**Background**

A chain of hobby shops sells construction sets to clubs that hold indoor fights between brick-built robots. It wants a remote-controlled, brick-built horizontal spinner combat robot, sold as a kit. Members build it at a table, fight other brick robots, repair it between bouts and reuse the pieces with sets they already own. The handset is a separate article.

**Goals**

- The weapon strikes between 20 and 50 mm above the floor, with a tip speed of at least 6 m/s.
- Full torque is 0.08 N m at the weapon and 0.15 N m at each driven wheel.
- It drives at 1.2 m/s on a flat floor.
- It runs for half an hour with the drives averaging 0.025 N m at the weapon and 0.04 N m at each driven wheel, and charges without being taken apart.
- A weapon that is stopped dead must not overload its drive.
- After a hard hit, pieces may come off, but they go back by hand. No joint that the member makes needs more than 70 N.
- Moving parts between the wheels and the weapon are covered from above, yet can be reached to clear debris.
- All drives stop when the radio signal is lost, and by one switch.

**Constraints**

- Volume: 5,000 kits a year.
- Size: within a 320 mm square and 150 mm high, weapon included. Mass: at most 1 kg.
- Supply: built in, rechargeable, 7.4 V nominal.
- Pieces must fit the members' sets: holes 8.0 mm apart; round holes 4.9 mm with a recess of 6.2 x 0.8 mm at each mouth; pins 4.8 mm; cross axles 4.78 mm across with arms 1.84 mm thick.
- Use: dry rooms, smooth floors.
- Price: middle of the range. Cost matters, but pieces that fit badly would cost the shops more in returns.

The designer's answer:

## What a bout asks of the robot

Three things set the layout: a fast tip, a weapon that can be stopped dead, and joints that a member can open. I plan for 900 g: wheels 140, wheel motors 100, weapon motor 70, battery unit 70, rotor 170, structure 290 and lid 60 g. These are estimates.

The hit is the worst load. I don't try to make bricks survive any hit. I find which piece gives way first and make it replaceable.

## Main choices

| Choice | Taken | Alternative | Why it loses |
|---|---|---|---|
| Weapon | Sixteen-sided ring with one tooth | Bar of the same mass and reach | A 170 g bar, 212 mm long, has 6.4e-4 kg m². A ring with 120 g at 80 mm has 7.7e-4, and walls in its hub |
| Weapon motor | In the rear box, shaft through the nose | Upright on the ring's shaft | Its 182 rpm gives the tip only 2.0 m/s |
| Wheel motors | 16 mm behind the wheel axis, 1:1 gears | In line with the wheels | The motor's corner would be 94 mm from the ring's axis, inside the tooth's 106 mm |
| Front support | Fixed ball under the nose | Second pair of wheels | They would stand in the ring's sweep |

## A ring between keel and nose

The ring's axis is 104 mm ahead of the wheels. The tooth sweeps a 106 mm radius, 27 to 43 mm above the floor. It passes the tyres by about 12 mm and the lower frames by about 3 mm. Two short beams opposite the tooth balance it roughly.

At 631 rpm (66 rad/s) the rim stores about ½ x 7.7e-4 x 66² = 1.7 J. Hoop tension is at most 0.17 kg x 66² x 0.082 m / 2π = 9.7 N, shared by two hoops. Their axle sockets should hold about 60 N each, so spinning alone cannot open them.

The upright shaft runs in plain holes in the keel, the bracket and the nose frame. Half bush, hub and bracket boss stand face to face with 0.5 mm of total float. A landing therefore presses on faces, not on friction fits.

In a hard hit the hoops may pull out of their sockets, and they go back by hand. The shaft can bend. Each hub bar takes half the hit, and the middle of the lower one is 8.1 mm above the face of the keel's bearing. The shaft yields at about 65 MPa x 7.65 mm³ / (0.5 x 8.1 mm) = 120 N. That stays open: a bent shaft doesn't go back by hand, as the brief asks, so it needs a stronger material, such as steel.

## Gaining speed on the way forward

The weapon motor turns at 5,500 rpm and has two planetary stages of 5.5:1, which gives 182 rpm. The shaft line has to turn two corners anyway, so each corner also gains speed: 20:16 spur, then 20:12 bevel twice, 3.47 in all. The ring reaches 631 rpm and the tip 7.0 m/s.

Stalled, the motor gives 14 mN m x 30.25 = 0.42 N m before losses. I take 0.34 N m at its output and 0.08 N m at the ring. A cross axle's torsion constant is about 1.84³ x (2 x 4.78 - 1.84) / 3 = 16 mm⁴, so 0.34 N m makes 39 MPa, about where acetal yields in shear. The motor's axle is therefore glass-filled nylon. So is the layshaft, which carries 0.34 x 16/20 = 0.27 N m.

One moulded fork holds both shafts of the rear bevel pair and takes their thrust, so the gears cannot part.

## Letting the ring stop before the motor

Two 24-tooth gears on the shaft drive four 8-tooth gears, which sit on friction pins in the hub bars. Each pin slips at about 9 N mm, so the clutch holds 4 x 3 x 9 = 108 N mm. That is 35% above the motor's 0.08 N m. The long shaft then sees at most 0.108 x 20/12 = 0.18 N m, or 21 MPa, and stays acetal. The motor's axle sees 0.34 x 0.108 / 0.08 = 0.46 N m, or 53 MPa. The pins slip only until the motor's spin is spent: a ring that stays held then stalls it, at 7.4 V x 1.5 A = 11 W, until its thermal protector trips.

## Wheels

A 5,100 rpm motor through two 4:1 stages gives 319 rpm. On 94.4 mm tyres that is 1.58 m/s unloaded. Stall torque is 12 mN m x 16 = 0.19 N m before losses, about 0.15 N m after them. Three pins and a hub share the torque between axle and rim.

With the centre of mass about 30 mm ahead of the axle, weight holds the nose down with 8.8 N x 30 mm = 0.26 N m. Both wheels at full torque react with 0.30 N m, so the nose can lift. After a reversal the controller therefore raises its pulses from nothing to full over 1 s.

## Pieces and processes

| Family | Material | Process | What it asks of the shape |
|---|---|---|---|
| Beams, frames, cross blocks, rims, lid, gear cover, cases | ABS | Injection moulding | 0.6° draft; holes open from a waist; slides for side holes |
| Pins, most axles, bushes, larger gears, motor pinions, ring gears and carriers | Acetal | Injection moulding | Pins lie in the parting, slits along the pull |
| Smaller gears, planets | PA6 | Injection moulding | Gate on the hub or face |
| Two 6-pitch axles | PA6-GF30 | Injection moulding | As the other axles |
| Tyres | TPE | Injection moulding | Stripped warm from the core |
| Motor and cell pads | Foam | Die cutting | Flat outlines |
| Receiver board | FR4 | Etched and soldered | Four layers |

Moulding suits fits of a few hundredths of a millimetre, repeated in pieces such as the pin, of which 455,000 are needed a year. The price is 83 moulded shapes. The hoop connector's slanted socket is drilled and broached after moulding.

A cross hole grips on one pair of tips only, 4.70 mm against the axle's 4.78. The other pair is free at 4.82, so the hub springs oval instead of stretching, and a hand can push the axle in.

## Power and leads

Two 0.75 Ah lithium polymer cells and the receiver board form one unit, hung opposite the weapon motor. All motors stalled draw 1.5 + 2 x 1.1 = 3.7 A, under the 4 A resettable fuse. The average load takes at most about a third of that, 1.23 A, which gives 0.6 h. Motor cans, cells, connectors and screws are bought.

Three flat leads plug into the unit from above. None crosses a moving joint.

With the drives cut, the ring would coast and could strike a hand. Two transistors on the board therefore short the weapon motor. The cells hold them closed from ahead of the switch, and the controller opens them only while it drives the weapon, so they brake even when the switch has left the board without supply. The shorted motor can hold the ring back with 0.42 / 3.47 = 0.12 N m. Above 0.108 N m the clutch slips, but only until the ring has lost about a tenth of its speed, which hardly alters the time. Without friction, the ring slows to a twentieth of its speed in about 3 x 7.7e-4 x 66 / 0.12 = 1.3 s. The braking current passes the motor's thermal protector, so while heat has tripped that, the ring coasts almost unbraked. The brake must be wired past the protector, a change that isn't in the model yet.

## Building and clearing

Motors and battery unit are closed with screws or tabs before the kit is packed. The member builds the lower chassis, then the box, then the nose. The leads are plugged in, the rotor slides between keel and nose, and its shaft is pressed in from above. Lid, gear cover and wheels come last.

The lid covers the nose and swings up by hand. Behind it, the gears on the motor's axle, the layshaft and the thumb gear would lie open through the frames, so a cover goes over them. One pin holds its back and a peg its front, and it lifts off by hand with the lid shut. Its roof clears the thumb gear by 1.1 mm and stops the lid at 47°; with the cover off, the lid reaches 69°.

Under the cover, the thumb gear turns the weapon with the supply off, but only slowly, against the shorted motor. Charging is through a socket on top of the unit.

## Check against the brief

| Target | Verdict |
|---|---|
| 320 mm square, 150 mm high | Met: 257 x 274 x 124 mm, tooth forward and lid shut |
| 1 kg | To be weighed; estimate 900 g |
| Strike height 20–50 mm | Met: 27–43 mm |
| Tip speed 6 m/s | To be tested; 7.0 calculated without friction, and 6 leaves 0.08 x (1 - 6 / 7.0) = 0.011 N m for it. Beyond that, a faster motor is needed |
| Torques of 0.08 and 0.15 N m | To be tested; they depend on gear losses |
| 1.2 m/s | To be tested; 1.58 unloaded, and 1.2 up to 0.15 x (1 - 1.2 / 1.58) = 0.036 N m a wheel. Beyond that, faster motors are needed |
| Half an hour; charging in place | Run to be tested, 36 min calculated; charging met |
| Stopped weapon | To be tested; depends on pin friction. Still to be worked out: whether the motor's axle bears 53 MPa hit after hit, and whether the protector trips before the stalled motor harms its case |
| Joints under 70 N, refitted by hand | Missed by the sum: about 60 N in the tightest single hole, but the ring's shaft passes five holes that grip, at worst 5 x 60 = 300 N. Where one push closes several such holes, all but one must slide freely, which may need new moulds. In the hoops every socket must grip, but only against 9.7 / 2 = 4.9 N of spin. Their last four close together, at 4 x 60 = 240 N, so each must be eased below 70 / 4 = 17 N |
| Cover and reach | Met for every gear: the lid covers those in the nose, and a cover that lifts off by hand those behind it. Missed for one smooth bush, at the left end of the thumb gear's shaft, which still shows and needs a cap on the left frame |
| Signal loss and switch | Met: both cut all drives, and the shorted weapon motor then brakes the ring. Until the ring stands still it can strike a hand; the stopping time, about 1.3 s by the sum but longer while the motor's thermal protector is tripped, has to be tested in both states |
| 7.4 V, grid fits | Supply met: two 3.7 V cells in series. Pitch, pins and axles are drawn as asked. Not all round holes are: side holes in the frames, lid and weapon motor narrow to 4.86 mm, the lid's and the motor's end in a hollow instead of an inner recess, and draft opens the bearings to 5.05 mm in the fork and 5.8 mm in the bracket. Those moulds must change, or the buyer must allow it once samples have been tried with members' pieces |
| Middle price | Not costed; tooling is the risk, so the 83 moulds must be quoted first |

Weak spots that stay open, besides the changes named:

- Against a fixed object the rotor may bend its shaft, shed pieces or touch the bracket, 1.7 mm above the hub, a gap that the stronger shaft must keep. A light piece that the tooth strikes can fly at up to twice the tip's speed, at full drive 2 x (7.0 + 1.6) = 17 m/s, so fights need a clear screen, tested with a tooth thrown that fast.
- Upside down, the robot lies on its lid with the wheels in the air and must be turned by hand. The switch then faces the floor, so the handset must be switched off before anyone reaches in: the lost signal cuts the drives. I ask the buyer to put that in the clubs' rules.
- The wheel gears run nylon on nylon, so their wear needs a test; if it is high, one of each pair must be acetal.
- The keel's front end is rounded, so the half bush under the ring bears on only about half its rim.

To the buyer: the freer holes, the stronger shaft, the cap over the bush and the brake's wiring past the protector are not in the model that follows. They hold up its release, and so do the test of the motor brake and the round holes that differ from the brief, until they are changed or allowed. The screen must stand before the first fight.

design.py (build123d, millimetres) builds the pieces and their assembly, and ends with product, the parts list, where each made piece names the folder of its shop programs. Its other words: bodies: what moves as one, the first standing still; joins: how the copies of a body hold; joints: a tree, each at 0 in the pose drawn; stops: copies that meet at the end of a range; couples: gears, screws, belts and cables; rolls: how it runs on the floor; cables: drawn only; order: each copy with the way it comes from, and how far; show: about six seconds of the product at work; along: threaded on before the wire is fixed; yearly: how many are made in a year; spec: the ratings, loads, sizes and flows of such a product; drives: what moves each axis. Part 1 of 3:

FILE: design.py
"""Brick-built ring spinner: moulded beams, pins, axles and gears on an 8 mm grid. X forward, Y left, Z up."""
import math
from collections import defaultdict
from contextlib import contextmanager
from functools import cache

from build123d import *


# The construction system: every mating face has these standard sizes
PITCH = 8.0
BEAM_W, BEAM_H, THIN_H = 7.4, 7.8, 3.9  # across the holes, along the holes, half-height pieces
HOLE, RECESS, RECESS_DEEP = 4.9, 6.2, 0.8  # round hole, and the recess at each of its mouths
CROSS, CROSS_ARM, SOCKET_WAIST = 4.82, 1.86, 7.0  # cross hole at its waist, and how deep that lies in a blind one
CROSS_GRIP = 4.7  # across the one pair of a cross hole's tips that grips
AXLE, AXLE_ARM = 4.78, 1.84  # an axle is pushed into a cross hole by hand, and runs in a round one
AXLE_SHORT, AXLE_LEAD, STOP_D, TURNING_STOP_D = 0.2, 0.3, 6.1, 5.9
PIN, PIN_BORE, PIN_COLLAR, PIN_LIP, LIP_W = 4.8, 2.7, 6.0, 5.5, 2.8
PIN_SLOT, PIN_SLOT_DEEP, PIN_RAMP = 1.2, 6.6, 0.25
RIDGE, TIP_RIDGES = 4.98, (4.4, 6.2)  # four friction ridges take up a pin's play: across them, and from where to where they run in the last beam
LONG_SLOT, LONG_WINDOW, LONG_RIDGES = 2.0, (1.2, 6.8), (2.6, 5.4)  # a long pin's first length springs over a window
SEAT = (PITCH - BEAM_H) / 2 + RECESS_DEEP  # from a grid plane to the floor of a recess
POCKET_W, POCKET_SIDE, POCKET_DEEP = 2.0, 2.6, 2.6  # the two small pockets between neighbouring holes
DIMPLE, DIMPLE_DEEP = 4.2, 0.5  # the shallow pocket over a side hole
BUSH_WAIST, BUSH_RIM, BUSH_SLIT, BUSH_NOTCH = 6.5, 1.3, (1.0, 3.6), (1.2, 0.7)  # slit: wide, long; notch: wide, deep
BALL, BALL_NECK, STUD_H, PULLEY_D, PULLEY_GROOVE = 10.2, 6.6, 3.2, 24.0, 0.7
DRAFT = 0.6
SLOPE = math.tan(math.radians(DRAFT))

# Axes
TYRE_D, TYRE_W = 94.4, 38.0
AXLE_Z = TYRE_D / 2  # the grid's origin lies on the wheel axis
WHEEL_Y = 118.0
RING_AT = (13, 0, -1.5)  # in pitches, as all places on the grid
LID_PIVOT, LID_SLOPE, LID_OPEN = (2, 0, 5), 10.3, 47
DRIVE_MOTOR_AT, WEAPON_MOTOR_AT, LAYSHAFT_AT, BATTERY_AT = (-2, 9.5, 0), (0, -4.5, 4), (2, 0, 3), (0, 6.5, 4)

# Ring
SIDES, SIDE = 16, 4 * PITCH
BEND = 360 / SIDES
APOTHEM = SIDE / 2 / math.tan(math.radians(BEND / 2))
SPOKE_SET = APOTHEM - 10 * PITCH  # brings the spoke holes back onto the grid
ARM_D, ARM_L, ARM_FLUTE = 7.1, 11.9, (2.0, 4.4, 10.8)  # the arms of an angle connector; their flutes: from the axis, from, to
ARM_FLOOR, ARM_PILOT = 3.9, 2.5  # the floor of their sockets; the slanted one is drilled and broached, and keeps the drill's point
TIE_CORE = (4.4, 4.6, 16.0)  # the channel under a hoop tie's plain arm: high, wide, long
TOOTH_SIDE, TOOTH_OUT, TOOTH_SLOT = 2, 2.0, 1.4

# Wheels
TREADS, TREAD_DEEP, TYRE_WALL, TYRE_BORE = 30, 1.2, 1.6, 51.4  # the bead is stretched onto the rim's seat
GROOVE, CROSS_GROOVE, ZIGZAG, TREAD_LINES = 1.1, 1.8, 0.6, (3.3, 6.6)  # two zigzag grooves on each side of the middle
RIM_D, RIM_W, RIM_SEAT, RIM_LIP, RIM_BORE, RIM_STEP = 56.0, 34.0, 52.6, 1.6, 50.0, 41.0
SPOKES, SPOKE_RIB, RIM_WALL, RIM_HUB, RIM_WEB, RIM_SHELF = 6, 1.7, 1.5, 6.0, -2.0, 4.5

# Lid: x runs back from the striped bar, z is square to the panels
PANEL_L, PANEL_W, DECK = 11 * PITCH - 0.2, 3 * PITCH - 0.2, 1.2
PANEL_DIP, DIP_X = 0.6, (26.5, 38.0)  # the sunk corners out of which a panel's upright holes stand
ARM_KNEE, ARM_PIVOT = 84.0, (96.0, -33.0)
FAIRING_WALL, FAIRING_POST, FAIRING_FOOT = 1.5, 53.8, -11.9
# Rows of the side panel's skin: x, then y and z of a point on its shoulder, then y and z of its edge
FAIRING = [(8, 44.5, 3.7, 47, 3), (36, 47, 2.9, 51, 0.3), (62, 49.5, 1.9, 55, -3), (91.8, 53, -0.3, 59.5, -7.5)]
# Rows of the facet along its edge: x, then y and z of its inner and of its outer crease
FACET = [(46, 50.6, -0.2, 52.3, -1.0), (62, 51.3, 0.2, 54.8, -1.7), (91.8, 53.6, -1.2, 59.3, -4.4)]
FAIRING_BOSS = (17.0, 5.6)  # under its tip: x, diameter
# Gear cover: the hood over the thumb gear (long, wide, y of its middle), the peg's length, and the roof's height, on which the open lid lands
COVER_HOOD, COVER_PEG, COVER_TOP = (28.0, 12.0, -5.8), 3.0, 5.18

PROW_H, PROW_W, PROW_TIP, PROW_BACK, PROW_NOSE = 12.8, 24.0, 26.4, -56.0, 16.0
TOWER_X, TOWER_Z, TOWER_W, CAP_W, WALL = (-59.7, -28.3), (4.1, 27.9), 39.6, 24.0, 1.5
WELL_X, WELL_W = (-12.0, -3.8), 21.6
WELL_FLOOR = -3.4  # the floor under the large bevel gear ties the ring's bearing to the tower
THRUST_Z = (-7.9, 7.3)  # two bosses round the ring's shaft: the hub stops on the lower, the bush under the pinion runs on the upper
PROW_RECESS = (-2.0, 9.0, 0.5)  # in each side of the prow: from, to, deep

# Bevel fork, from the apex of the rear bevel pair, in pitches
FORK_ARMS, FORK_BASE = (-3, 2), 2

# Gears: module 1 on the axles, module 0.5 in the motors
PRESSURE, ADDENDUM, DEDENDUM, THINNING = 20, 0.85, 1.2, 0.14  # the last three in modules
GEAR_FACE, GEAR_HUB = 3.8, 6.8
BEVEL_BIG, BEVEL_SMALL, BEVEL_BACK = 20, 12, 11.9
FINE, SUN, L_PLANET, XL_PLANET = 0.5, 12, 12, 21
PLANET_FACE, PLANET_PIN, CARRIER_T, OUTPUT_D, LEAD_IN = 3.0, 2.2, 1.3, 7.0, 0.3

# Motors, z along the output from the front face
CAP_L, BEARING_L, STAGE_Z, FLOOR_Z, CAN_Z = 8.0, 6.7, (-8.3, -12.8), -15.9, -17.5
SHAFT_D, SHAFT_L, BOSS_D, BOSS_H, TAB_L = 2.0, 8.0, 6.1, 1.5, 2.5
L_SIZE, L_LENGTH, L_BORE, L_CORNER, L_SCREW = 23.6, 56.0, 21.5, 3.0, 9.2
L_CAN, L_FLATS, L_CAN_L, L_RING = 20.4, 15.4, 32.0, 21.3
XL_D, XL_LENGTH, XL_BORE, XL_RING, XL_CAN, XL_CAN_L, XL_PEGS = 37.2, 48.0, 34.2, 30.8, 32.0, 20.0, 8.0
LUG_X, TAB_W, TAB_T, TAB_REACH, TAB_BARB, TAB_ROOM, TAB_PLAY = 19.9, 6.0, 1.0, 7.0, 0.4, 0.35, 0.15
XL_RIBS, XL_RIB = range(234, 307, 18), (2.4, 0.5)  # along the top of the case: their angles; wide, high
PAD_D, PAD_BORE, PAD_T, PAD_ROOM = 10.0, 6.6, 1.6, 1.0  # a foam ring behind each can takes up 0.4 of scatter in length either way
CORES, LEAD_T, LEAD_GRIP = 4, 1.4, 1.3  # the flat lead's cores, and the gap that pinches them
LEAD_WAY = CORES * LEAD_T + 0.2
L_REAR_BORE = L_BORE - 2 * (L_LENGTH - CAP_L) * SLOPE
XL_LEAD, XL_DUCT = 135, 17.9  # the duct in which the lead lies beside the large can: its angle, and its roof from the axis
SHAFT_FLAT, FINE_PLAY = 0.6, 0.2  # the flat from the shaft's axis; play of what runs or slides in
SCREW, SCREW_L, SCREW_HEAD, SCREW_HEAD_H, PILOT = 2.2, 9.5, 4.2, 1.8, 1.7
L_SCREW_Z, CASE_SCREW_Z = -4.5, 7.0  # where the heads bear

# Battery and receiver unit, z from its lugs
CASE_W, CASE_L, CASE_CORNER, CASE_Z, CASE_SPLIT = 31.8, 63.6, 2.0, (-19.0, 12.0), 5.6
CASE_LUGS, CASE_SCREWS = (-20.0, 28.0), [(0.0, -27.0), (0.0, 27.0)]
CELL, RIB_OUT = (20.0, 48.0, 8.0), 4.2
RIB_X = CELL[0] / 2 + 2.6  # the middle of the ribs beside the cells
GUARD_W, GUARD_TOP = 7.7, 0.9  # the boxed rib behind each lug beside the cells ends under the sockets' solder tails
BOARD_W, BOARD_L, BOARD_R, BOARD_T, BOARD_Z, SCREW_HOLE = 28.0, 59.6, 1.0, 1.2, 3.6, 2.4
OUTPUTS = [(8.0, -21.0), (-8.0, -21.0), (-8.0, 21.0), (8.0, 21.0)]  # weapon, right wheel, left wheel, spare
SOCKET_W, SOCKET_L, STUD_D, STUD_SET, PLUG, PLUG_H = 10.4, 4.4, 4.8, 7.0, 15.6, 6.4
STUD_GRIP = 0.02  # a plug goes onto its studs, and comes off, by hand
WAYS, WAY_PITCH, CONTACT, SOCKET, SHROUD_L = 4, 2.0, 0.5, (8.4, 2.4, 4.3), 6.2  # a standard 2 mm socket strip; the plug's pins enter it by 3.3
BUTTON_AT, LAMPS_AT, USB_AT = (-8.5, 0.0), [(-11.0, -8.6), (-11.0, -5.6)], (9.0, -0.2)  # lamps: running, charging
CELL_SOCKET_AT, CELL_SOCKET, CELL_PLUG, CELL_PLUG_IN = (0.0, 9.4), (12.0, 7.6, 2.0), (10.0, 7.0, 1.6), 5.0  # under the board, its mouth toward -y
CELL_PAD, CELL_PADS = (6.0, 10.0, 6.0), [(-7.0, -11.0, 0), (7.0, -11.0, 0), (0.0, 17.0, 90)]  # foam blocks, which the board squeezes to 5.1: size; x, y, turn

X, Y, Z = Vector(1, 0, 0), Vector(0, 1, 0), Vector(0, 0, 1)
UP = (Align.CENTER, Align.CENTER, Align.MIN)
DOWN = (Align.CENTER, Align.CENTER, Align.MAX)
ALONG = {"x": (0, 90, 0), "y": (-90, 0, 0), "z": (0, 0, 0)}  # turns a feature's own Z onto that axis


def polar(r, angle):
    return r * math.cos(math.radians(angle)), r * math.sin(math.radians(angle))


# Holes: (kind, centre, axis). A row is written as a pattern, one sign a pitch:
# o round and + cross hole along z, - round and x cross hole along y.
def row(pattern, start=(0, 0), step=(1, 0)):
    return [("round" if sign in "o-" else "cross", ((start[0] + n * step[0]) * PITCH, (start[1] + n * step[1]) * PITCH, 0), "z" if sign in "o+" else "y")
            for n, sign in enumerate(pattern) if sign != " "]


def frame_holes(wide, long):
    a, b = long // 2, wide // 2
    holes = [hole for side in (-b, b) for hole in row("o-" * a + "o", (-a, side))]
    return holes + [("round", (end * PITCH, n * PITCH, 0), "x" if (n + b) % 2 else "z") for end in (-a, a) for n in range(1 - b, b)]


BARS = {"beam_1": "o", "beam_2": "oo", "keyed_beam_2": "+o", "beam_3": "ooo", "beam_5": "o" * 5, "beam_9": "o" * 9, "beam_11": "o" * 11,
        "alternating_9": "o-" * 4 + "o", "alternating_15": "o-" * 7 + "o", "skid_arm": "---" + "o-" * 5 + "ooo",
        "cross_block": "ox", "long_cross_block": "o-x", "centre_cross_block": "xox", "thin_beam": "+ooo+"}
FRAMES = {"frame_5x7": (5, 7), "frame_7x11": (7, 11), "frame_7x15": (7, 15)}
HOLES = {
    **{name: row(pattern) for name, pattern in BARS.items()},
    **{name: frame_holes(*size) for name, size in FRAMES.items()},
    "h_beam": row("ooo", (-2, -1), (0, 1)) + row("---", (-1, 0)) + row("ooo", (2, -1), (0, 1)),
    "hoop_tie": row("ooo", (-2, -1), (0, 1)) + row("---", (-1, 0)) + row("o", (2, 1)),
    "wall_end_beam": row("ooo+"),
    "l_beam": row("ooooo") + row("oo", (0, 1), (0, 1)),
    "keel_beam": row("oooo") + row("oo", (0, 1), (0, 1)),
    "gusset": row("+oooo") + row("o", (0, 1)),
    "lid_arm": row("o" * 8, (3, -1)) + [("cross", (*ARM_PIVOT, 0), "z")],
    "triangle": row("+o o+", (-2, 0)) + row("ooo", (0, SPOKE_SET / PITCH), (0, 1)),
    "tooth_plate": row("+ooo+") + row("o+", (0, 1), (0, 1)),
    "pin_block": row("o-o", (-1, 0)),
    "eye_pin": row("o"),
    "keyed_eye_pin": row("+"),
    "gear_cover": row("o", (-3, 0)),
    "hub": row("+") + [("round", (*polar(PITCH, a), 0), "z") for a in range(0, 360, 120)],
    "pulley": row("+") + [("round", (*polar(PITCH, a), 0), "z") for a in range(0, 360, 60)],
    "rim": [("cross", (0, 0, RIM_WEB), "z")] + [("round", (*polar(PITCH, a), RIM_WEB), "z") for a in range(0, 360, 120)],
    "panel": [("round", (x * PITCH, y * PITCH, 0), axis) for xs, ys, axis in (((-4, 4), (-1, 1), "z"), (range(-3, 4), (-1, 1), "y"), ((-5, 5), (-1, 0, 1), "x")) for x in xs for y in ys],
    "right_fairing": row("-" * 7, (3, 5)) + [("round", (11 * PITCH, 5 * PITCH, 0), "x")],
    "left_fairing": row("-" * 7, (3, -5)) + [("round", (11 * PITCH, -5 * PITCH, 0), "x")],
    "tooth": [("cross", (x, 0, z), "z") for x in (-PITCH, 0) for z in (-0.75 * PITCH, 0.75 * PITCH)],
    "connector": row("o") + [("cross", (*polar(PITCH, a), 0), polar(1, a) + (0,)) for a in (0, 180 - BEND)],
    "bracket": [("cross", (x * PITCH, s * y * PITCH, z * PITCH), "y") for s in (-1, 1) for x, y, z in ((-4, 2, 1), (-4, 2, 3), (-6, 2, 1), (-6, 1, 0))] + [("cross", (2 * PITCH, 0, 2), "z")],
    "fork": [("round", (FORK_BASE * PITCH, j * PITCH, 0), "z") for j in (-2, -1, 1)] + [("round", (PITCH, j * PITCH, 0), "z") for j in FORK_ARMS]
    + [("round", (FORK_BASE * PITCH, j * PITCH, -PITCH), "x") for j in FORK_ARMS],
    "l_case": [("cross", (2 * PITCH, y * PITCH, -z * PITCH), "x") for y in (-1, 1) for z in (1.5, 2.5, 3.5, 4.5, 5.5, 6.5)],
    "xl_cap": [("round", (s * 2 * PITCH, 0, -PITCH / 2), "x") for s in (-1, 1)],
    "xl_case": [("round", (s * 2 * PITCH, 0, PITCH / 2 - XL_LENGTH), "x") for s in (-1, 1)],
    "battery_tray": [("cross", (s * 2 * PITCH, y, 0), "x") for s in (-1, 1) for y in CASE_LUGS],
    **{name: [("cross", (0, 0, -PITCH / 2), "z")] for name in ("l_output", "xl_output")},
    **{name: [("cross", (0, 0, PITCH + 1), "z")] for name in ("bevel_12", "bevel_20")},
    **{name: row("+") for name in ("bush", "half_bush", "ball", "gear_8", "gear_12", "gear_16", "gear_20", "gear_24")},
}
AXLES = (2, 3, 5, 6, 7, 10, 11)
# What goes into the holes: (kind, from, to)
STEMS = {
    **{f"axle_{n}": [("cross", (0, 0, -n * PITCH / 2), (0, 0, n * PITCH / 2))] for n in AXLES},
    **{f"stop_axle_{n}": [("cross", (0, 0, 0), (0, 0, -n * PITCH))] for n in (3, 5, 11)},
    "pin": [("round", (0, 0, PITCH), (0, 0, -PITCH))],
    "long_pin": [("round", (0, 0, PITCH), (0, 0, -2 * PITCH))],
    "bush_pin": [("round", (0, 0, 0), (0, 0, -2 * PITCH))],
    "axle_pin": [("cross", (0, 0, 0), (0, 0, PITCH)), ("round", (0, 0, 0), (0, 0, -PITCH))],
    **{name: [("round", (0, 0, 0), (0, 0, -PITCH))] for name in ("skid", "stud")},
    **{name: [("round", (PITCH / 2, 0, 0), (1.5 * PITCH, 0, 0))] for name in ("eye_pin", "keyed_eye_pin")},
    "pin_block": [("round", (x, s * PITCH / 2, 0), (x, s * 1.5 * PITCH, 0)) for x in (-PITCH, PITCH) for s in (-1, 1)],
}


# ---------------------------------------------------------------- features that the pieces share
def turned(points):
    with BuildPart() as solid:
        with BuildSketch(Plane.XZ):
            Polygon(*points, align=None)
        revolve(axis=Axis.Z)
    return solid.part


def both_ends(half):
    """A profile (r, z) and its mirror image below z = 0."""
    return half + [(r, -z) for r, z in reversed(half) if z]


@cache
def round_hole(high=BEAM_H):
    floor, mouth = high / 2 * PITCH / BEAM_H - SEAT, high / 2 + 0.02
    return turned(both_ends([(HOLE / 2, 0), (HOLE / 2 + floor * SLOPE, floor), (RECESS / 2 - 0.02, floor), (RECESS / 2, mouth), (0, mouth)]))


@cache
def side_hole(deep=3.4, bore=HOLE - 0.04):
    """A round hole with a recess at its +z mouth only; it ends in the hollow behind the wall."""
    floor = PITCH / 2 - SEAT
    return turned([(0, -deep), (bore / 2, -deep), (bore / 2 + (floor + deep) * SLOPE, floor), (RECESS / 2 - 0.02, floor), (RECESS / 2, PITCH / 2), (0, PITCH / 2)])


@cache
def cross(d, arm):
    with BuildSketch() as section:
        Rectangle(d + 1, arm)
        Rectangle(arm, d + 1)
        Circle(d / 2, mode=Mode.INTERSECT)
    return section.sketch


@cache
def cross_seat(wider=0):
    """The section of a cross hole. Its flanks carry the torque; only the tips on y grip, so that the hub springs oval over the axle."""
    with BuildSketch() as section:
        Circle((CROSS + wider) / 2)
        Rectangle(PITCH, CROSS_ARM + wider, mode=Mode.INTERSECT)
        add(cross(CROSS_GRIP + wider, CROSS_ARM + wider))
    return section.sketch


@cache
def cross_hole(high=BEAM_H):
    """Opens from its waist to both mouths."""
    half = high / 2 + 0.02
    with BuildPart() as tool:
        extrude(Plane.XY.offset(half) * cross_seat(2 * half * SLOPE), half, dir=-Z, taper=DRAFT)
        mirror(about=Plane.XY)
    return tool.part


@cache
def socket(deep=PITCH):
    """A blind cross hole from z = half a pitch downward, which narrows until it grips."""
    with BuildPart() as tool:
        extrude(Plane.XY.offset(PITCH / 2) * cross_seat(2 * SOCKET_WAIST * SLOPE), deep, dir=-Z, taper=DRAFT)
    return tool.part


@cache
def pockets():
    with BuildPart() as tool:
        with BuildSketch(Plane.XY.offset(BEAM_H / 2)):
            Polygon((-POCKET_W / 2, POCKET_SIDE), (0, 0.6), (POCKET_W / 2, POCKET_SIDE), align=None)
            mirror(about=Plane.XZ)
        extrude(amount=-POCKET_DEEP, taper=1)
        mirror(about=Plane.XY)
    return tool.part


def drill(holes, high=BEAM_H):
    for kind, tool in (("round", round_hole(high)), ("cross", cross_hole(high))):
        if places := [Location(at, ALONG[axis]) for k, at, axis in holes if k == kind]:
            with Locations(*places):
                add(tool, mode=Mode.SUBTRACT)


def lighten(holes):
    """Pockets between neighbouring upright holes."""
    upright = [Vector(at) for kind, at, axis in holes if axis == "z"]
    if between := [Location((a + b) / 2, (0, 0, 90 * (abs(a.Y - b.Y) > 1))) for n, a in enumerate(upright) for b in upright[:n] if abs((a - b).length - PITCH) < 0.01]:
        with Locations(*between):
            add(pockets(), mode=Mode.SUBTRACT)


def dimple(holes):
    with Locations(*[(at[0], at[1], z) for kind, at, axis in holes if axis != "z" for z in (-BEAM_H / 2, BEAM_H / 2)]):
        Box(DIMPLE, DIMPLE, 2 * DIMPLE_DEEP, mode=Mode.SUBTRACT)


def block(x0, x1, y0, y1, z0, z1, mode=Mode.ADD):
    with Locations(((x0 + x1) / 2, (y0 + y1) / 2, (z0 + z1) / 2)):
        Box(abs(x1 - x0), abs(y1 - y0), abs(z1 - z0), mode=mode)


def link(a, b, width=BEAM_W):
    """A round-ended strip from a to b, in a sketch."""
    with Locations(((a[0] + b[0]) / 2, (a[1] + b[1]) / 2)):
        SlotCenterToCenter(math.dist(a, b), width, rotation=math.degrees(math.atan2(b[1] - a[1], b[0] - a[0])))


@cache
def stem(layers=1):
    """A split friction pin from the grid plane z = 0 down through so many beams. Each prong bends 0.36 of its 0.6 of room, a strain of 2.2%, to pass its lip
    through a hole. The lip goes in with about 20 N, snaps into the last recess and lets go at about 45 N; the ridges hold about 9 N mm against turning."""
    end, lip, last = layers * PITCH - 0.1, layers * PITCH - SEAT, (layers - 1) * PITCH
    with BuildPart() as barb:
        add(turned([(PIN / 2 - 0.3, 0.05 - lip), (PIN / 2, 0.05 - lip), (PIN_LIP / 2, 0.05 - lip - PIN_RAMP), (PIN_LIP / 2, -lip - PIN_RAMP - 0.05), (PIN / 2 - 0.05, -end), (PIN / 2 - 0.3, -end)]))
        block(-PIN, PIN, -LIP_W / 2, LIP_W / 2, 0, -end, Mode.INTERSECT)
    with BuildPart() as pin:
        add(turned([(PIN_BORE / 2, 0), (PIN_COLLAR / 2, 0), (PIN_COLLAR / 2, -SEAT), (PIN / 2, -SEAT), (PIN / 2, 0.05 - lip), (PIN / 2 - 0.05, -end), (PIN_BORE / 2 + end * SLOPE, -end)]))
        add(barb.part)
        for start, stop in [[last + z for z in TIP_RIDGES]] + [LONG_RIDGES] * (layers - 1):
            with BuildSketch(Plane.XY.offset(-start)):
                with PolarLocations(0, 4, 45):
                    Polygon(polar(PIN / 2 - 0.05, -17), polar(RIDGE / 2, -6), polar(RIDGE / 2, 6), polar(PIN / 2 - 0.05, 17), align=None)
            extrude(amount=start - stop)
        block(-PIN_SLOT / 2, PIN_SLOT / 2, -PIN, PIN, PIN_SLOT_DEEP - end, -end, Mode.SUBTRACT)
        if layers > 1:
            block(-LONG_SLOT / 2, LONG_SLOT / 2, -PIN, PIN, -LONG_WINDOW[0], -LONG_WINDOW[1], Mode.SUBTRACT)
    return pin.part


@cache
def shank(length):
    with BuildPart() as axle:
        extrude(cross(AXLE, AXLE_ARM), length / 2, both=True)
        chamfer([edge for face in axle.faces().filter_by(Axis.Z) for edge in face.edges()], AXLE_LEAD)  # tips and flanks lead in
    return axle.part


def spool(high):
    return turned(both_ends([(BUSH_WAIST / 2, high / 2 - BUSH_RIM - 0.3), (BEAM_W / 2, high / 2 - BUSH_RIM), (BEAM_W / 2, high / 2), (0, high / 2)]))


# ---------------------------------------------------------------- beams and frames
def bar(name):
    pattern, holes = BARS[name], HOLES[name]
    span = (len(pattern) - 1) * PITCH
    width = BEAM_H if set(pattern) & set("-x") else BEAM_W
    side_ends = [(x, way) for x, way, sign in ((0, -1, pattern[0]), (span, 1, pattern[-1])) if sign in "-x"]
    with BuildPart() as beam:
        with BuildSketch():
            link((0, 0), (span, 0), width) if span else Circle(width / 2)
            for x, way in side_ends:
                with Locations((x, 0)):
                    Rectangle(PITCH, width)
        extrude(amount=BEAM_H / 2, both=True, taper=DRAFT)
        if side_ends:
            with BuildSketch(Plane.XZ):
                link((0.05, 0), (span - 0.05, 0), BEAM_H + 0.05)
            extrude(amount=PITCH, both=True, mode=Mode.INTERSECT)
        drill(holes)
        lighten(holes)
    return beam.part


def make_beam_1(): return bar("beam_1")
def make_beam_2(): return bar("beam_2")
def make_keyed_beam_2(): return bar("keyed_beam_2")
def make_beam_3(): return bar("beam_3")
def make_beam_5(): return bar("beam_5")
def make_beam_9(): return bar("beam_9")
def make_beam_11(): return bar("beam_11")
def make_alternating_9(): return bar("alternating_9")
def make_alternating_15(): return bar("alternating_15")
def make_skid_arm(): return bar("skid_arm")
def make_cross_block(): return bar("cross_block")
def make_long_cross_block(): return bar("long_cross_block")
def make_centre_cross_block(): return bar("centre_cross_block")


def side_places(name):
    """Each side hole of a piece: a place with z outward and x upward."""
    return [Plane(at, x_dir=Z, z_dir=math.copysign(1, at[0]) * X if axis == "x" else math.copysign(1, at[1]) * Y).location for kind, at, axis in HOLES[name] if axis != "z"]


@cache
def arch():
    """The inner recess of a frame's side hole is open toward one face, where the steel leaves"""
    floor, r = SEAT - PITCH / 2, RECESS / 2
    with BuildPart() as tool:
        with BuildSketch():
            Circle(r)
            Polygon((0, r), (-5, r + 0.1), (-5, -r - 0.1), (0, -r), align=None)
        extrude(amount=-PITCH / 2 - 0.5)
        split(bisect_by=Plane((r, 0, floor), z_dir=(SLOPE, 0, 1)), keep=Keep.BOTTOM)
    return tool.part


def frame(name):
    wide, long = FRAMES[name]
    with BuildPart() as piece:
        with BuildSketch():
            RectangleRounded((long - 1) * PITCH + BEAM_H, (wide - 1) * PITCH + BEAM_H, 2.5)
        extrude(amount=BEAM_H / 2, both=True, taper=DRAFT)
        with BuildSketch(Plane.XY.offset(BEAM_H / 2)):
            Rectangle((long - 1) * PITCH - BEAM_H + 0.1, (wide - 1) * PITCH - BEAM_H + 0.1)
        window = extrude(amount=-BEAM_H / 2, taper=DRAFT, mode=Mode.SUBTRACT)
        mirror(window, about=Plane.XY, mode=Mode.SUBTRACT)
        with Locations(*side_places(name)):
            add(side_hole(), mode=Mode.SUBTRACT)
            add(arch(), mode=Mode.SUBTRACT)
        drill([hole for hole in HOLES[name] if hole[2] == "z"])
        dimple(HOLES[name])
    return piece.part


def make_frame_5x7(): return frame("frame_5x7")
def make_frame_7x11(): return frame("frame_7x11")
def make_frame_7x15(): return frame("frame_7x15")


def h_beam(name):
    with BuildPart() as beam:
        with BuildSketch():
            Rectangle(4 * PITCH, BEAM_H)
            for x in (-2 * PITCH, 2 * PITCH):
                link((x, -PITCH), (x, PITCH))
        extrude(amount=BEAM_H / 2, both=True, taper=DRAFT)
        drill(HOLES[name])
        lighten(HOLES[name])
        with Locations(*[(x, y, z) for x in (-10.6, 10.6) for y in (-1.6, 1.6) for z in (-BEAM_H / 2, BEAM_H / 2)]):
            Box(2.4, 1.6, 2 * DIMPLE_DEEP, mode=Mode.SUBTRACT)
    return beam.part


def make_h_beam(): return h_beam("h_beam")


def tie_core():
    """Hollows the plain upper arm from its inner end and its underside"""
    high, wide, long = TIE_CORE
    with BuildPart() as core:
        with BuildSketch(Plane.XZ.offset(1.5 * PITCH)):
            with Locations((2 * PITCH - BEAM_W / 2 + high / 2 - 0.3, 0)):
                RectangleRounded(high, wide, 0.5)
        extrude(amount=long, dir=Y, taper=DRAFT)
    return core.part


def make_hoop_tie():
    with BuildPart() as tie:
        add(h_beam("hoop_tie"))
        add(tie_core(), mode=Mode.SUBTRACT)
    return tie.part


def l_beam(name, long):
    with BuildPart() as beam:
        with BuildSketch():
            link((0, 0), (long * PITCH, 0))
            link((0, 0), (0, 2 * PITCH))
        extrude(amount=BEAM_H / 2, both=True, taper=DRAFT)
        drill(HOLES[name])
        lighten(HOLES[name])
    return beam.part


def make_l_beam(): return l_beam("l_beam", 4)
def make_keel_beam(): return l_beam("keel_beam", 3)  # ends flush with the rear wall


def make_wall_end_beam():
    """The short beam ahead of the tooth: its cross hole keys it to the next side's axle."""
    with BuildPart() as beam:
        with BuildSketch():
            link((0, 0), (3 * PITCH, 0))
        extrude(amount=BEAM_H / 2, both=True, taper=DRAFT)
        drill(HOLES["wall_end_beam"][:3])
        with Locations(Location((3 * PITCH, 0, 0), (0, 0, BEND))):
            add(cross_hole(), mode=Mode.SUBTRACT)
        lighten(HOLES["wall_end_beam"])
    return beam.part


def make_gusset():
    with BuildPart() as beam:
        with BuildSketch():
            link((0, 0), (4 * PITCH, 0))
            link((0, 0), (0, PITCH))
        extrude(amount=BEAM_H / 2, both=True, taper=DRAFT)
        with BuildSketch():
            Polygon((2, 3), (3.8 * PITCH, 3), (3.8 * PITCH, 3.6), (2, PITCH + 3), align=None)
        extrude(amount=THIN_H / 2 - 0.5, both=True)
        drill(HOLES["gusset"])
        lighten(HOLES["gusset"])
    return beam.part


def make_lid_arm():
    with BuildPart() as beam:
        with BuildSketch():
            link((3 * PITCH, -PITCH), (ARM_KNEE, -PITCH))
            link((ARM_KNEE, -PITCH), ARM_PIVOT)
        extrude(amount=BEAM_H / 2, both=True, taper=DRAFT)
        drill(HOLES["lid_arm"])
        lighten(HOLES["lid_arm"])
        for z in (-BEAM_H / 2, BEAM_H / 2):
            with BuildSketch(Plane.XY.offset(z)):
                link(*[(ARM_KNEE + (ARM_PIVOT[0] - ARM_KNEE) * f, -PITCH + (ARM_PIVOT[1] + PITCH) * f) for f in (0.17, 0.78)], 4.6)
            extrude(amount=-math.copysign(POCKET_DEEP, z), taper=1, mode=Mode.SUBTRACT)
    return beam.part


def make_thin_beam():
    with BuildPart() as beam:
        with BuildSketch():
            link((0, 0), (4 * PITCH, 0))
        extrude(amount=THIN_H / 2, both=True)
        drill(HOLES["thin_beam"], THIN_H)
    return beam.part


def make_triangle():
    apex = 2 * PITCH + SPOKE_SET
    with BuildPart() as plate:
        with BuildSketch():
            link((-2 * PITCH, 0), (2 * PITCH, 0), PITCH)
            link((0, 0), (0, apex), PITCH)
            for side in (-1, 1):
                link((side * (2 * PITCH + 1), 1.5), (side * 1.5, apex + 1), 2.2)
        extrude(amount=THIN_H / 2, both=True)
        drill(HOLES["triangle"], THIN_H)
    return plate.part


def make_tooth_plate():
    a, b = 4 * PITCH + BEAM_W / 2, 2 * PITCH + BEAM_W / 2
    with BuildPart() as plate:
        with BuildSketch():
            Ellipse(a - 0.1, b - 0.1)
            Ellipse(a - 3, b - 3, mode=Mode.SUBTRACT)
            Rectangle(a, b, align=(Align.MIN, Align.MIN), mode=Mode.INTERSECT)
            link((0, 0), (4 * PITCH, 0))
            link((0, 0), (0, 2 * PITCH))
        extrude(amount=THIN_H / 2, both=True)
        drill(HOLES["tooth_plate"], THIN_H)
    return plate.part


def make_tooth():
    """The striking tip: a ribbed nose, and two leaves that straddle the tooth plates."""
    top, back, near, far = PITCH - 0.05, -BEAM_W / 2 - 0.3, TOOTH_OUT - BEAM_H / 2, TOOTH_OUT + BEAM_H / 2
    corner, nose, lip = (back - 1.5, top), (-PITCH - 3.0, 2.2), [(BEAM_W / 2, top), (BEAM_W / 2, PITCH / 2), (back, PITCH / 2)]
    with BuildPart() as tip:
        with BuildSketch(Plane.YZ.offset(TOOTH_OUT)):
            with BuildLine():
                Polyline(*both_ends([nose, corner, *lip]))
                ThreePointArc(nose, (-PITCH - BEAM_W / 2, 0), (nose[0], -nose[1]))
            make_face()
        extrude(amount=2 * PITCH, both=True, taper=DRAFT)
        with BuildSketch():
            Polygon((near, -2 * PITCH), (far, -2 * PITCH), (far, PITCH), (-PITCH, PITCH), (-PITCH, -BEAM_W / 2), (near, -BEAM_W / 2 - 0.1), align=None)
            with Locations((-PITCH, 0)):
                Circle(BEAM_W / 2)
        extrude(amount=PITCH, both=True, mode=Mode.INTERSECT)
        for x in (TOOTH_OUT - 1.7, TOOTH_OUT + 1.7):
            for side in (-1, 1):
                block(x - TOOTH_SLOT / 2, x + TOOTH_SLOT / 2, back - 1, -2 * PITCH, side * 3.6, side * PITCH, Mode.SUBTRACT)
        with Locations(*[(x, y, math.copysign(THIN_H, z)) for kind, (x, y, z), axis in HOLES["tooth"]]):  # each hole's waist lies at its leaf's inner face
            add(cross_hole(PITCH + 0.2), mode=Mode.SUBTRACT)
        drill([("round", (TOOTH_OUT, -PITCH, 0), "x")])
    return tip.part


def connector_body():
    """An eye with two arms, one side of the ring apart, and the straight arm's socket."""
    flute, start, stop = ARM_FLUTE
    with BuildPart() as arm:
        with Locations(Rot(0, 90, 0)):
            add(turned([(0, 0), (ARM_D / 2, 0), (ARM_D / 2, ARM_L - 0.1), (0, ARM_L)]))
        with BuildSketch(Plane.YZ.offset(start)):
            with GridLocations(2 * flute + ARM_D / 2, 2 * flute + ARM_D / 2, 2, 2):
                Rectangle(ARM_D / 2, ARM_D / 2)
        extrude(amount=stop - start, mode=Mode.SUBTRACT)
    with BuildPart() as piece:
        with BuildSketch():
            Circle(BEAM_W / 2)
        extrude(amount=BEAM_H / 2, both=True, taper=DRAFT)
        with Locations(Rot(0, 0, 0), Rot(0, 0, 180 - BEND)):
            add(arm.part)
        extrude(Plane.YZ.offset(ARM_FLOOR) * cross_seat(), PITCH + 1, mode=Mode.SUBTRACT)
        drill(row("o"))
    return piece.part


def make_connector():
    """Both cross sockets are closed all round."""
    floor = Plane.YZ.rotated((0, 0, 180 - BEND)).offset(ARM_FLOOR)
    with BuildPart() as piece:
        add(connector_body())
        extrude(floor * cross_seat(), PITCH + 1, mode=Mode.SUBTRACT)
        with Locations(floor.location):
            Cone(0, ARM_PILOT / 2, 0.3 * ARM_PILOT, align=DOWN, mode=Mode.SUBTRACT)
    return piece.part


def fork_bearings():
    """The layshaft's two bearings and the long shaft's, each a place with z outward."""
    return [Plane((0, j * PITCH, 0), z_dir=Y * math.copysign(1, j)).location for j in FORK_ARMS] + [Plane((FORK_BASE * PITCH, 0, 0), z_dir=X).location]


def make_fork():
    """Holds both shafts of the rear bevel pair in one piece. Its inner faces take the gears' thrust with 0.1 of float"""
    (right, left), base, half = [j * PITCH for j in FORK_ARMS], FORK_BASE * PITCH, BEAM_H / 2
    inner = PITCH / 2
    with BuildPart() as lug:
        with BuildSketch():
            Rectangle(BEAM_H - 0.1, BEAM_W)
        extrude(amount=-PITCH - BEAM_W / 2, taper=DRAFT)
        with BuildSketch(Plane.YZ):
            link((0, PITCH), (0, -PITCH))
        extrude(amount=PITCH, both=True, mode=Mode.INTERSECT)
    with BuildPart() as fork:
        with BuildSketch():
            Polygon((-half, right - half), (base + half, right - half), (base + half, left + half), (-half, left + half),
                    (-half, left - inner), (base - inner, left - inner), (base - inner, right + inner), (-half, right + inner), align=None)
        extrude(amount=half, both=True, taper=DRAFT)
        with Locations((base, right), (base, left)):
            add(lug.part)
        with BuildSketch(Plane.XY.offset(half)):
            with Locations((base, right), (base, left)):
                Rectangle(BEAM_H - 2 * WALL, BEAM_H - 2 * WALL)
        extrude(amount=-BEAM_H, taper=1, mode=Mode.SUBTRACT)
        drill(HOLES["fork"])
        with Locations(*fork_bearings()):
            add(side_hole(inner + 0.05, HOLE), mode=Mode.SUBTRACT)
        dimple([("round", tuple(place.position), "side") for place in fork_bearings()])
    return fork.part


# ---------------------------------------------------------------- pins, axles and bushes
def joined_stems(layers):
    with BuildPart() as pin:
        add(stem(layers))
        mirror(stem(), about=Plane.XY)
    return pin.part


def make_pin(): return joined_stems(1)
def make_long_pin(): return joined_stems(2)


def head_notches():
    wide, deep = BUSH_NOTCH
    with BuildPart() as notches:
        with BuildSketch(Plane.XY.offset(BEAM_H)):
            with PolarLocations(BEAM_W / 2, 4, 45):
                Rectangle(2 * wide, wide)
        extrude(amount=-deep)
    return notches.part


def make_bush_pin():
    with BuildPart() as pin:
        with Locations((0, 0, BEAM_H / 2)):
            add(spool(BEAM_H))
        add(head_notches(), mode=Mode.SUBTRACT)
        with Locations((0, 0, PITCH / 2 + 1)):
            add(socket(), mode=Mode.SUBTRACT)
        add(stem(2))
    return pin.part


def make_axle_pin():
    with BuildPart() as pin:
        add(shank(2 * PITCH - AXLE_SHORT))
        split(bisect_by=Plane.XY)
        add(stem())
    return pin.part


def eye_pin(name):
    with BuildPart() as pin:
        with BuildSketch():
            Circle(BEAM_W / 2)
        extrude(amount=BEAM_H / 2, both=True, taper=DRAFT)
        with Locations(Plane((PITCH / 2, 0, 0), x_dir=Y, z_dir=-X).location):
            Cylinder(PIN_COLLAR / 2, 2, align=UP)
            add(stem())
        drill(HOLES[name])
    return pin.part


def make_eye_pin(): return eye_pin("eye_pin")
def make_keyed_eye_pin(): return eye_pin("keyed_eye_pin")


def make_pin_block():
    with BuildPart() as piece:
        with BuildSketch():
            link((-PITCH, 0), (PITCH, 0), BEAM_H)
        extrude(amount=BEAM_H / 2, both=True, taper=DRAFT)
        with Locations(*[Plane(a, x_dir=X, z_dir=Vector(a) - Vector(b)).location for kind, a, b in STEMS["pin_block"]]):
            Cylinder(PIN_COLLAR / 2, 2, align=UP)
            add(stem())
        drill(HOLES["pin_block"])
        dimple(HOLES["pin_block"])
    return piece.part


def make_skid():
    """The ball under the nose: the part of it below the arm, on a pin."""
    high = AXLE_Z - 5 * PITCH - PITCH / 2
    with BuildPart() as skid:
        with Locations((0, 0, high - BALL / 2)):
            Sphere(BALL / 2)
        add(turned([(0, 0), (PIN_COLLAR / 2, 0), (BALL, 0.2), (BALL, BALL), (0, BALL)]), mode=Mode.INTERSECT)
        add(stem())
    return skid.part


def axle(n):
    with BuildPart() as piece:
        add(shank(n * PITCH - AXLE_SHORT))
    return piece.part


def make_axle_2(): return axle(2)
def make_axle_3(): return axle(3)
def make_axle_5(): return axle(5)
def make_axle_6(): return axle(6)
def make_axle_7(): return axle(7)
def make_axle_10(): return axle(10)
def make_axle_11(): return axle(11)


def stop_axle(n, stop=STOP_D):
    with BuildPart() as piece:
        add(shank(2 * n * PITCH - AXLE_SHORT))
        split(bisect_by=Plane.XY, keep=Keep.BOTTOM)
        add(turned([(0, 0.03), (stop / 2, 0), (stop / 2, 0.02 - SEAT), (0, -SEAT - 0.05)]))
    return piece.part


def make_stop_axle_3(): return stop_axle(3)
def make_stop_axle_5(): return stop_axle(5)
def make_stop_axle_11(): return stop_axle(11, TURNING_STOP_D)


def bush(high):
    with BuildPart() as piece:
        add(spool(high))
        drill(row("+"), high)
        if high > THIN_H:
            Box(PITCH, *BUSH_SLIT, mode=Mode.SUBTRACT)
    return piece.part


def make_bush(): return bush(BEAM_H)
def make_half_bush(): return bush(THIN_H)


def make_ball():
    with BuildPart() as ball:
        Sphere(BALL / 2)
        Cylinder(BALL_NECK / 2, BALL / 2, align=DOWN)
        with Locations(Location((0, 0, -1.2), (180, 0, 0))):
            add(socket(), mode=Mode.SUBTRACT)
    return ball.part


def make_pulley():
    r = PULLEY_D / 2
    with BuildPart() as pulley:
        add(turned(both_ends([(r - PULLEY_GROOVE, 0.3), (r, 1.0), (r, THIN_H / 2), (0, THIN_H / 2)])))
        drill(HOLES["pulley"], THIN_H)
    return pulley.part


def make_stud():
    """A round tile on a split pin, which snaps through both pulleys."""
    with BuildPart() as stud:
        add(turned([(0, 0), (PIN_COLLAR / 2, 0), (BEAM_W / 2, 0.05), (BEAM_W / 2, STUD_H - 0.05), (0, STUD_H)]))
        add(stem())
    return stud.part


# ---------------------------------------------------------------- gears
def flank(module, teeth, thinning=THINNING, addendum=ADDENDUM, dedendum=DEDENDUM):
    """(radius, half the tooth's angle) at the root, and at three points of the involute."""
    pitch = module * teeth / 2
    base, root, tip = pitch * math.cos(math.radians(PRESSURE)), pitch - dedendum * module, pitch + addendum * module
    involute = lambda r: math.sqrt((r / base) ** 2 - 1) - math.acos(base / r)
    half = lambda r: math.degrees((math.pi / 2 - thinning) / teeth + involute(pitch) - involute(r))
    low = max(base, root + 0.1 * module)
    return [(root, half(low))] + [(r, half(r)) for r in (low, (low + tip) / 2, tip)]


@cache
def toothed(module, teeth, *shape):
    """The outline of a spur gear, a tooth on +x."""
    side = flank(module, teeth, *shape)
    rise, fall = ([polar(r, way * half) for r, half in side] for way in (-1, 1))
    with BuildLine() as tooth:
        Line(*rise[:2])
        ThreePointArc(*rise[1:])
        Line(rise[3], fall[3])
        ThreePointArc(*fall[:0:-1])
        Polyline(fall[1], fall[0], polar(side[0][0], 360 / teeth - side[0][1]))
    return Face(Wire([edge.rotate(Axis.Z, n * 360 / teeth) for n in range(teeth) for edge in tooth.edges()]))


def gear(teeth):
    with BuildPart() as wheel:
        extrude(toothed(1, teeth), GEAR_FACE / 2, both=True)
        with BuildSketch():
            Circle(GEAR_HUB / 2 if teeth > 8 else flank(1, teeth)[0][0] - 0.05)
        extrude(amount=BEAM_H / 2, both=True, taper=DRAFT)
        if teeth == 8:
            extrude(toothed(1, teeth), BEAM_H / 2 - 1, both=True)
        if teeth >= 16:
            with BuildSketch():
                Circle(teeth / 2 - DEDENDUM - 1.4)
                Circle(GEAR_HUB / 2 + 0.3, mode=Mode.SUBTRACT)
                Rectangle(teeth, 1.6, mode=Mode.SUBTRACT)
                Rectangle(1.6, teeth, mode=Mode.SUBTRACT)
            extrude(amount=GEAR_FACE, both=True, mode=Mode.SUBTRACT)
        drill(row("+"))
    return wheel.part


def make_gear_8(): return gear(8)
def make_gear_12(): return gear(12)
def make_gear_16(): return gear(16)
def make_gear_20(): return gear(20)
def make_gear_24(): return gear(24)


def bevel(teeth, mate, front, rim):
    """Straight bevel gear with its apex at the origin and its back toward +z; the teeth are those of the spur gear on its back cone."""
    cone, reach = math.atan2(teeth, mate), math.hypot(teeth, mate) / 2
    virtual = teeth / math.cos(cone)
    spread = lambda r: math.tan(cone + math.atan((r - virtual / 2) / reach))
    side = [(spread(r), 180 / teeth - half / math.cos(cone)) for r, half in flank(1, virtual, THINNING, ADDENDUM + 0.2)]
    tip, outside = spread(virtual / 2 + ADDENDUM), teeth / 2 + ADDENDUM * math.cos(cone)
    with BuildPart() as gap:
        for z in (front - 0.5, rim + 0.5):
            with BuildSketch(Plane.XY.offset(z)):
                with BuildLine():
                    left, right = ([polar(r * z, 180 / teeth + way * half) for r, half in side] for way in (-1, 1))
                    Polyline(left[1], left[0], right[0], right[1])
                    ThreePointArc(*right[1:])
                    Polyline(right[3], polar(side[3][0] * z * 1.1, 180 / teeth), left[3])
                    ThreePointArc(*left[:0:-1])
                make_face()
        loft(ruled=True)
    hub = [(GEAR_HUB / 2, rim), (GEAR_HUB / 2 - 0.05, BEVEL_BACK)] if rim < BEVEL_BACK else []
    with BuildPart() as wheel:
        add(turned([(0, front), (front * tip, front), (outside, outside / tip), (outside + 0.04, rim), *hub, (0, BEVEL_BACK)]))
        with PolarLocations(0, teeth):
            add(gap.part, mode=Mode.SUBTRACT)
        drill([("cross", (0, 0, (front + BEVEL_BACK) / 2), "z")], BEVEL_BACK - front)
    return wheel.part


BEVEL_FACES = {BEVEL_BIG: (4.1, 8.4), BEVEL_SMALL: (7.2, BEVEL_BACK)}  # front face and back of the rim, from the apex


def make_bevel_20(): return bevel(BEVEL_BIG, BEVEL_SMALL, *BEVEL_FACES[BEVEL_BIG])
def make_bevel_12(): return bevel(BEVEL_SMALL, BEVEL_BIG, *BEVEL_FACES[BEVEL_SMALL])


# ---------------------------------------------------------------- wheels
def tyre_sector(crown):
    """One tread's pitch of the solid tyre, out to a crown of that radius."""
    half, bead, shoulder = TYRE_W / 2, RIM_W / 2 - RIM_LIP, 42.0
    with BuildPart() as solid:
        with BuildSketch(Plane.XZ.rotated((0, 0, -180 / TREADS))):
            with BuildLine():
                Polyline((TYRE_BORE / 2, 0), (TYRE_BORE / 2, bead), (RIM_D / 2 + 0.2, bead), (RIM_D / 2 + 0.2, RIM_W / 2), (RIM_D / 2 + 1.5, half - 0.8))
                ThreePointArc((RIM_D / 2 + 1.5, half - 0.8), (36, half), (shoulder, half - 0.9))
                ThreePointArc((shoulder, half - 0.9), (shoulder + (crown - shoulder) * 0.62, half - 2.6), (crown - 0.5, half - 6))
                ThreePointArc((crown - 0.5, half - 6), (crown - 0.12, half / 3), (crown, 0))
                Line((crown, 0), (TYRE_BORE / 2, 0))
            make_face()
            mirror(about=Plane.XZ)
        revolve(axis=Axis.Z, revolution_arc=360 / TREADS)
    return solid.part


def make_tyre():
    r, long = TYRE_D / 2, math.pi * TYRE_D / TREADS / 2
    inside, bead = r - TREAD_DEEP - TYRE_WALL, RIM_W / 2 - RIM_LIP - 2.4
    with BuildPart() as grooves:
        with BuildSketch(Plane.YZ.offset(r - 6)):
            for line in TREAD_LINES:
                Polygon(*[(way * n * (long + 0.2), line + way * GROOVE / 2 + ZIGZAG * (1 - 2 * abs(n))) for way in (-1, 1) for n in (-1, 0, 1)], align=None)
            Polygon((-CROSS_GROOVE / 2, TREAD_LINES[1]), (CROSS_GROOVE / 2, TREAD_LINES[1]), (CROSS_GROOVE * 0.7, TYRE_W / 2 - 1.2), (-CROSS_GROOVE * 0.7, TYRE_W / 2 - 1.2), align=None)
            mirror(about=Plane.XZ)
            with GridLocations(2 * long, 1, 2, 1):
                Rectangle(CROSS_GROOVE, 2 * (TREAD_LINES[0] - ZIGZAG))
        extrude(amount=7)
        add(tyre_sector(r), mode=Mode.INTERSECT)
        add(tyre_sector(r - TREAD_DEEP), mode=Mode.SUBTRACT)
    with BuildPart() as sector:
        add(tyre_sector(r))
        add(turned(both_ends([(inside, 0), (inside - 0.5, 12.5), (41, TYRE_W / 2 - 2.8), (31.5, TYRE_W / 2 - 2.8), (RIM_D / 2, bead), (20, bead)])), mode=Mode.SUBTRACT)
        add(grooves.part, mode=Mode.SUBTRACT)
    with BuildPart() as tyre:
        with PolarLocations(0, TREADS):
            add(sector.part)
    return tyre.part


def make_hub():
    """Behind the rim, it shares the axle's torque through three pins"""
    with BuildPart() as hub:
        with BuildSketch():
            for kind, at, axis in HOLES["hub"][1:]:
                link((0, 0), at[:2])
        extrude(amount=BEAM_H / 2, both=True, taper=DRAFT)
        drill(HOLES["hub"])
    return hub.part

def make_rim():
    half, bore, step, under = RIM_W / 2, RIM_BORE / 2, RIM_STEP / 2, RIM_SHELF - RIM_WALL
    with BuildPart() as rim:
        add(turned([(RIM_D / 2, half), (bore + 0.6, half), (bore, half - 0.8), (bore - 0.6, RIM_SHELF), (step + 0.1, RIM_SHELF), (step, RIM_WEB), (step + RIM_WALL, RIM_WEB),
                    (step + RIM_WALL + 0.1, under), (bore - 0.6, under), (bore - 0.2, -half), (RIM_D / 2, -half), (RIM_D / 2, RIM_LIP - half - 0.1), (RIM_SEAT / 2, RIM_LIP - half),
                    (RIM_SEAT / 2, half - RIM_LIP), (RIM_D / 2, half - RIM_LIP + 0.1)]))
        with BuildSketch(Plane.XY.offset(RIM_WEB)):
            with PolarLocations(0, SPOKES):
                Polygon((0, -5.6), (step + 0.5, -2.6), (step + 0.5, 2.6), (0, 5.6), align=None)
        extrude(amount=RIM_WALL)
        with BuildPart(mode=Mode.PRIVATE) as rib:
            with BuildSketch(Plane.XZ):
                Polygon((9, RIM_WEB + 1), (step + 0.6, RIM_WEB + 1), (step + 0.6, RIM_SHELF - 0.5), (bore + 0.3, RIM_SHELF - 0.5), (bore + 0.3, 9), (19, 6.5), (9.5, 1), align=None)
            extrude(amount=SPOKE_RIB, both=True)
            with BuildSketch(Plane.YZ):
                Polygon((-SPOKE_RIB / 2, RIM_WEB), (SPOKE_RIB / 2, RIM_WEB), (SPOKE_RIB / 2 - 0.2, 10), (0.2 - SPOKE_RIB / 2, 10), align=None)
            extrude(amount=RIM_D, mode=Mode.INTERSECT)
        with PolarLocations(0, SPOKES):
            add(rib.part)
        with BuildSketch(Plane.XY.offset(RIM_WEB)):
            with Locations(*[at[:2] for kind, at, axis in HOLES["rim"]]):
                Circle(BEAM_W / 2)
        extrude(amount=BEAM_H / 2, both=True, taper=DRAFT)
        with BuildSketch(Plane.XY.offset(RIM_WEB + 2)):
            Circle(BEAM_W / 2 - 0.1)
        extrude(amount=RIM_HUB - RIM_WEB - 2, taper=DRAFT)
        with Locations((0, 0, RIM_SHELF)):
            with PolarLocations(step + 2, 2 * SPOKES, 15):
                Cone(0.7, 0.4, 0.5, align=UP)
        drill(HOLES["rim"][1:])
        drill(HOLES["rim"][:1], 2 * (RIM_HUB - RIM_WEB))
    return rim.part


# ---------------------------------------------------------------- lid
def lip_window(deep=BEAM_H - DECK + 0.1, long=1.1, wide=RECESS):
    """Room for a pin's lip behind a hole, open to the underside"""
    with BuildPart() as tool:
        with BuildSketch(Plane.XY.offset(-BEAM_H / 2)):
            Rectangle(long + 0.1, wide)
        extrude(amount=deep, taper=DRAFT)
    return tool.part


def make_panel():
    end, inner = 5 * PITCH, BEAM_H / 2 - RECESS_DEEP
    with BuildSketch() as corners:
        Rectangle(PANEL_W + 2, BEAM_H + 2)
        SlotCenterToCenter(2 * PITCH - 0.1, BEAM_H + 0.04, mode=Mode.SUBTRACT)
    with BuildPart() as panel:
        Box(PANEL_L, PANEL_W, BEAM_H)
        chamfer(panel.edges().filter_by(Axis.X).group_by(Axis.Z)[-1], 0.25)
        for way in (-1, 1):
            extrude(Plane.YZ.offset(way * (end - 2.1)) * corners.sketch, way * PITCH, mode=Mode.SUBTRACT)  # the end bars are round at their ends
        with BuildSketch(Plane.XY.offset(-BEAM_H / 2)):
            Rectangle(7 * PITCH - 1, 2 * (PITCH - inner) + 0.1)
            Rectangle(2 * (end - inner) + 0.1, 7.6)
        extrude(amount=BEAM_H - DECK, taper=DRAFT, mode=Mode.SUBTRACT)
        with Locations(*[(way * (end - inner - 0.55), y, 0) for way in (-1, 1) for y in (-PITCH, PITCH)]):
            add(lip_window(), mode=Mode.SUBTRACT)
        block(-35.5, 35.5, -3.8, 3.8, BEAM_H / 2 - 0.25, BEAM_H, Mode.SUBTRACT)
        with BuildSketch(Plane.XY.offset(BEAM_H / 2)):
            with GridLocations(sum(DIP_X), 3 * PITCH, 2, 2):
                Rectangle(DIP_X[1] - DIP_X[0], PITCH)
            with Locations(*[at[:2] for kind, at, axis in HOLES["panel"] if axis == "z"]):
                Circle(BEAM_W / 2 - 0.1, mode=Mode.SUBTRACT)
        extrude(amount=-PANEL_DIP, mode=Mode.SUBTRACT)
        drill([hole for hole in HOLES["panel"] if hole[2] == "z"])
        with Locations(*side_places("panel")):
            add(side_hole(), mode=Mode.SUBTRACT)
    return panel.part


def fairing_skin(inset=0.0, floor=None):
    """The side panel's curved skin as a solid down to its edge, or inset and run down to a floor."""
    inner = 4.5 * PITCH + 0.1
    with BuildPart() as skin:
        for x, y1, z1, y2, z2 in FAIRING:
            start, shoulder, edge = (inner + 5.5, BEAM_H / 2 - inset), (y1 - 0.35 * inset, z1 - 0.95 * inset), (y2 - 0.9 * inset, z2 - 0.65 * inset)
            bottom = z2 - FAIRING_WALL if floor is None else floor
            with BuildSketch(Plane.YZ.offset(x)):
                with BuildLine():
                    ThreePointArc(start, shoulder, edge)
                    Polyline(edge, (edge[0] + 0.15 * bool(inset) + 0.05, bottom), (inner - inset, bottom), (inner - inset, start[1]), start)
                make_face()
        loft(ruled=True)
    return skin.part


@cache
def fairing():
    spine, floor, rear = 5 * PITCH, BEAM_H / 2 - RECESS_DEEP, FAIRING[-1][0]
    inner = spine - BEAM_H / 2
    with BuildPart() as post:
        with BuildSketch(Plane.XY.offset(FAIRING_FOOT)):
            with Locations((rear - 4.3, FAIRING_POST)):
                RectangleRounded(8.4, 7, 1)
        extrude(amount=2 * PITCH, taper=-DRAFT)
    with BuildPart() as facet:
        for x, y1, z1, y2, z2 in FACET:
            with BuildSketch(Plane.YZ.offset(x)):
                Polygon((y1, z1), (y2, z2), (y2 + 0.05, z2 - 0.6 * (y2 - y1) - 0.2), align=None)
        loft(ruled=True)
    with BuildPart() as panel:
        add(fairing_skin())
        add(facet.part)
        add(fairing_skin(FAIRING_WALL, -2 * PITCH), mode=Mode.SUBTRACT)
        add(post.part & fairing_skin(FAIRING_WALL / 2, -2 * PITCH))
        with Locations((FAIRING_BOSS[0], spine, -BEAM_H / 2)):
            Cone(FAIRING_BOSS[1] / 2 - 0.1, FAIRING_BOSS[1] / 2, BEAM_H - 1, align=UP)
            Cone(FAIRING_BOSS[1] / 2 - 1.2, FAIRING_BOSS[1] / 2 - 1.3, BEAM_H - 2, align=UP, mode=Mode.SUBTRACT)
        with BuildSketch(Plane.YZ.offset(2.5 * PITCH)):
            Polygon((inner, 2.8), (inner, -BEAM_H / 2), (spine + floor - 0.1, -BEAM_H / 2), (spine + floor, 2.8), align=None)
        extrude(amount=rear - 2.5 * PITCH)
        with BuildSketch(Plane.YZ.offset(9.5 * PITCH)):
            Polygon((spine, 2.8), (spine, -BEAM_H / 2), (spine + 3.9, -BEAM_H / 2), (spine + 4, 2.8), align=None)
        extrude(amount=rear - 9.5 * PITCH)
        with Locations((11 * PITCH - floor - 3.5, spine, 0)):
            add(lip_window(long=7, wide=5.8), mode=Mode.SUBTRACT)
        with Locations(*[(x * PITCH, spine + floor + 0.45, 0) for x in (3, 9)]):
            add(lip_window(long=5.8, wide=1.1), mode=Mode.SUBTRACT)
        with Locations(*[Plane(at, z_dir=X if axis == "x" else -Y).location for kind, at, axis in HOLES["right_fairing"]]):
            add(side_hole(), mode=Mode.SUBTRACT)
        with BuildSketch(Plane.XY.offset(FAIRING_FOOT)):
            with Locations((rear - 4, FAIRING_POST)):
                Rectangle(4.8, 4.2)
        extrude(amount=7.5, taper=1, mode=Mode.SUBTRACT)
    return panel.part


def make_right_fairing(): return fairing()
def make_left_fairing(): return mirror(fairing(), about=Plane.XZ)


def make_gear_cover():
    """Lies on the right box frame, over the gears. A pin holds its back and a peg its front, so that it lifts off by hand."""
    low, end = -BEAM_H / 2, 3 * PITCH
    long, wide, middle = COVER_HOOD
    with BuildPart() as cover:
        with BuildSketch(Plane.XY.offset(low)):
            Rectangle(2 * end + BEAM_H, PANEL_W)
        extrude(amount=DECK, taper=DRAFT)
        with BuildSketch(Plane.XY.offset(low)):
            with Locations((0, middle)):
                Rectangle(long, wide)
        extrude(amount=COVER_TOP - low, taper=DRAFT)
        with BuildSketch(Plane.XY.offset(low)):
            with Locations((-end, 0)):
                Circle(BEAM_W / 2)
        extrude(amount=BEAM_H, taper=DRAFT)
        with BuildSketch(Plane.XY.offset(low)):
            with Locations((0, middle)):
                Rectangle(long - 2 * DECK, wide - 2 * DECK)
        extrude(amount=COVER_TOP - DECK - low, taper=DRAFT, mode=Mode.SUBTRACT)
        with Locations((end, 0, low + 0.5)):
            Cone(PIN / 2 - 0.1, PIN / 2 - 0.05, COVER_PEG + 0.5, align=DOWN)
        drill(HOLES["gear_cover"])
    return cover.part
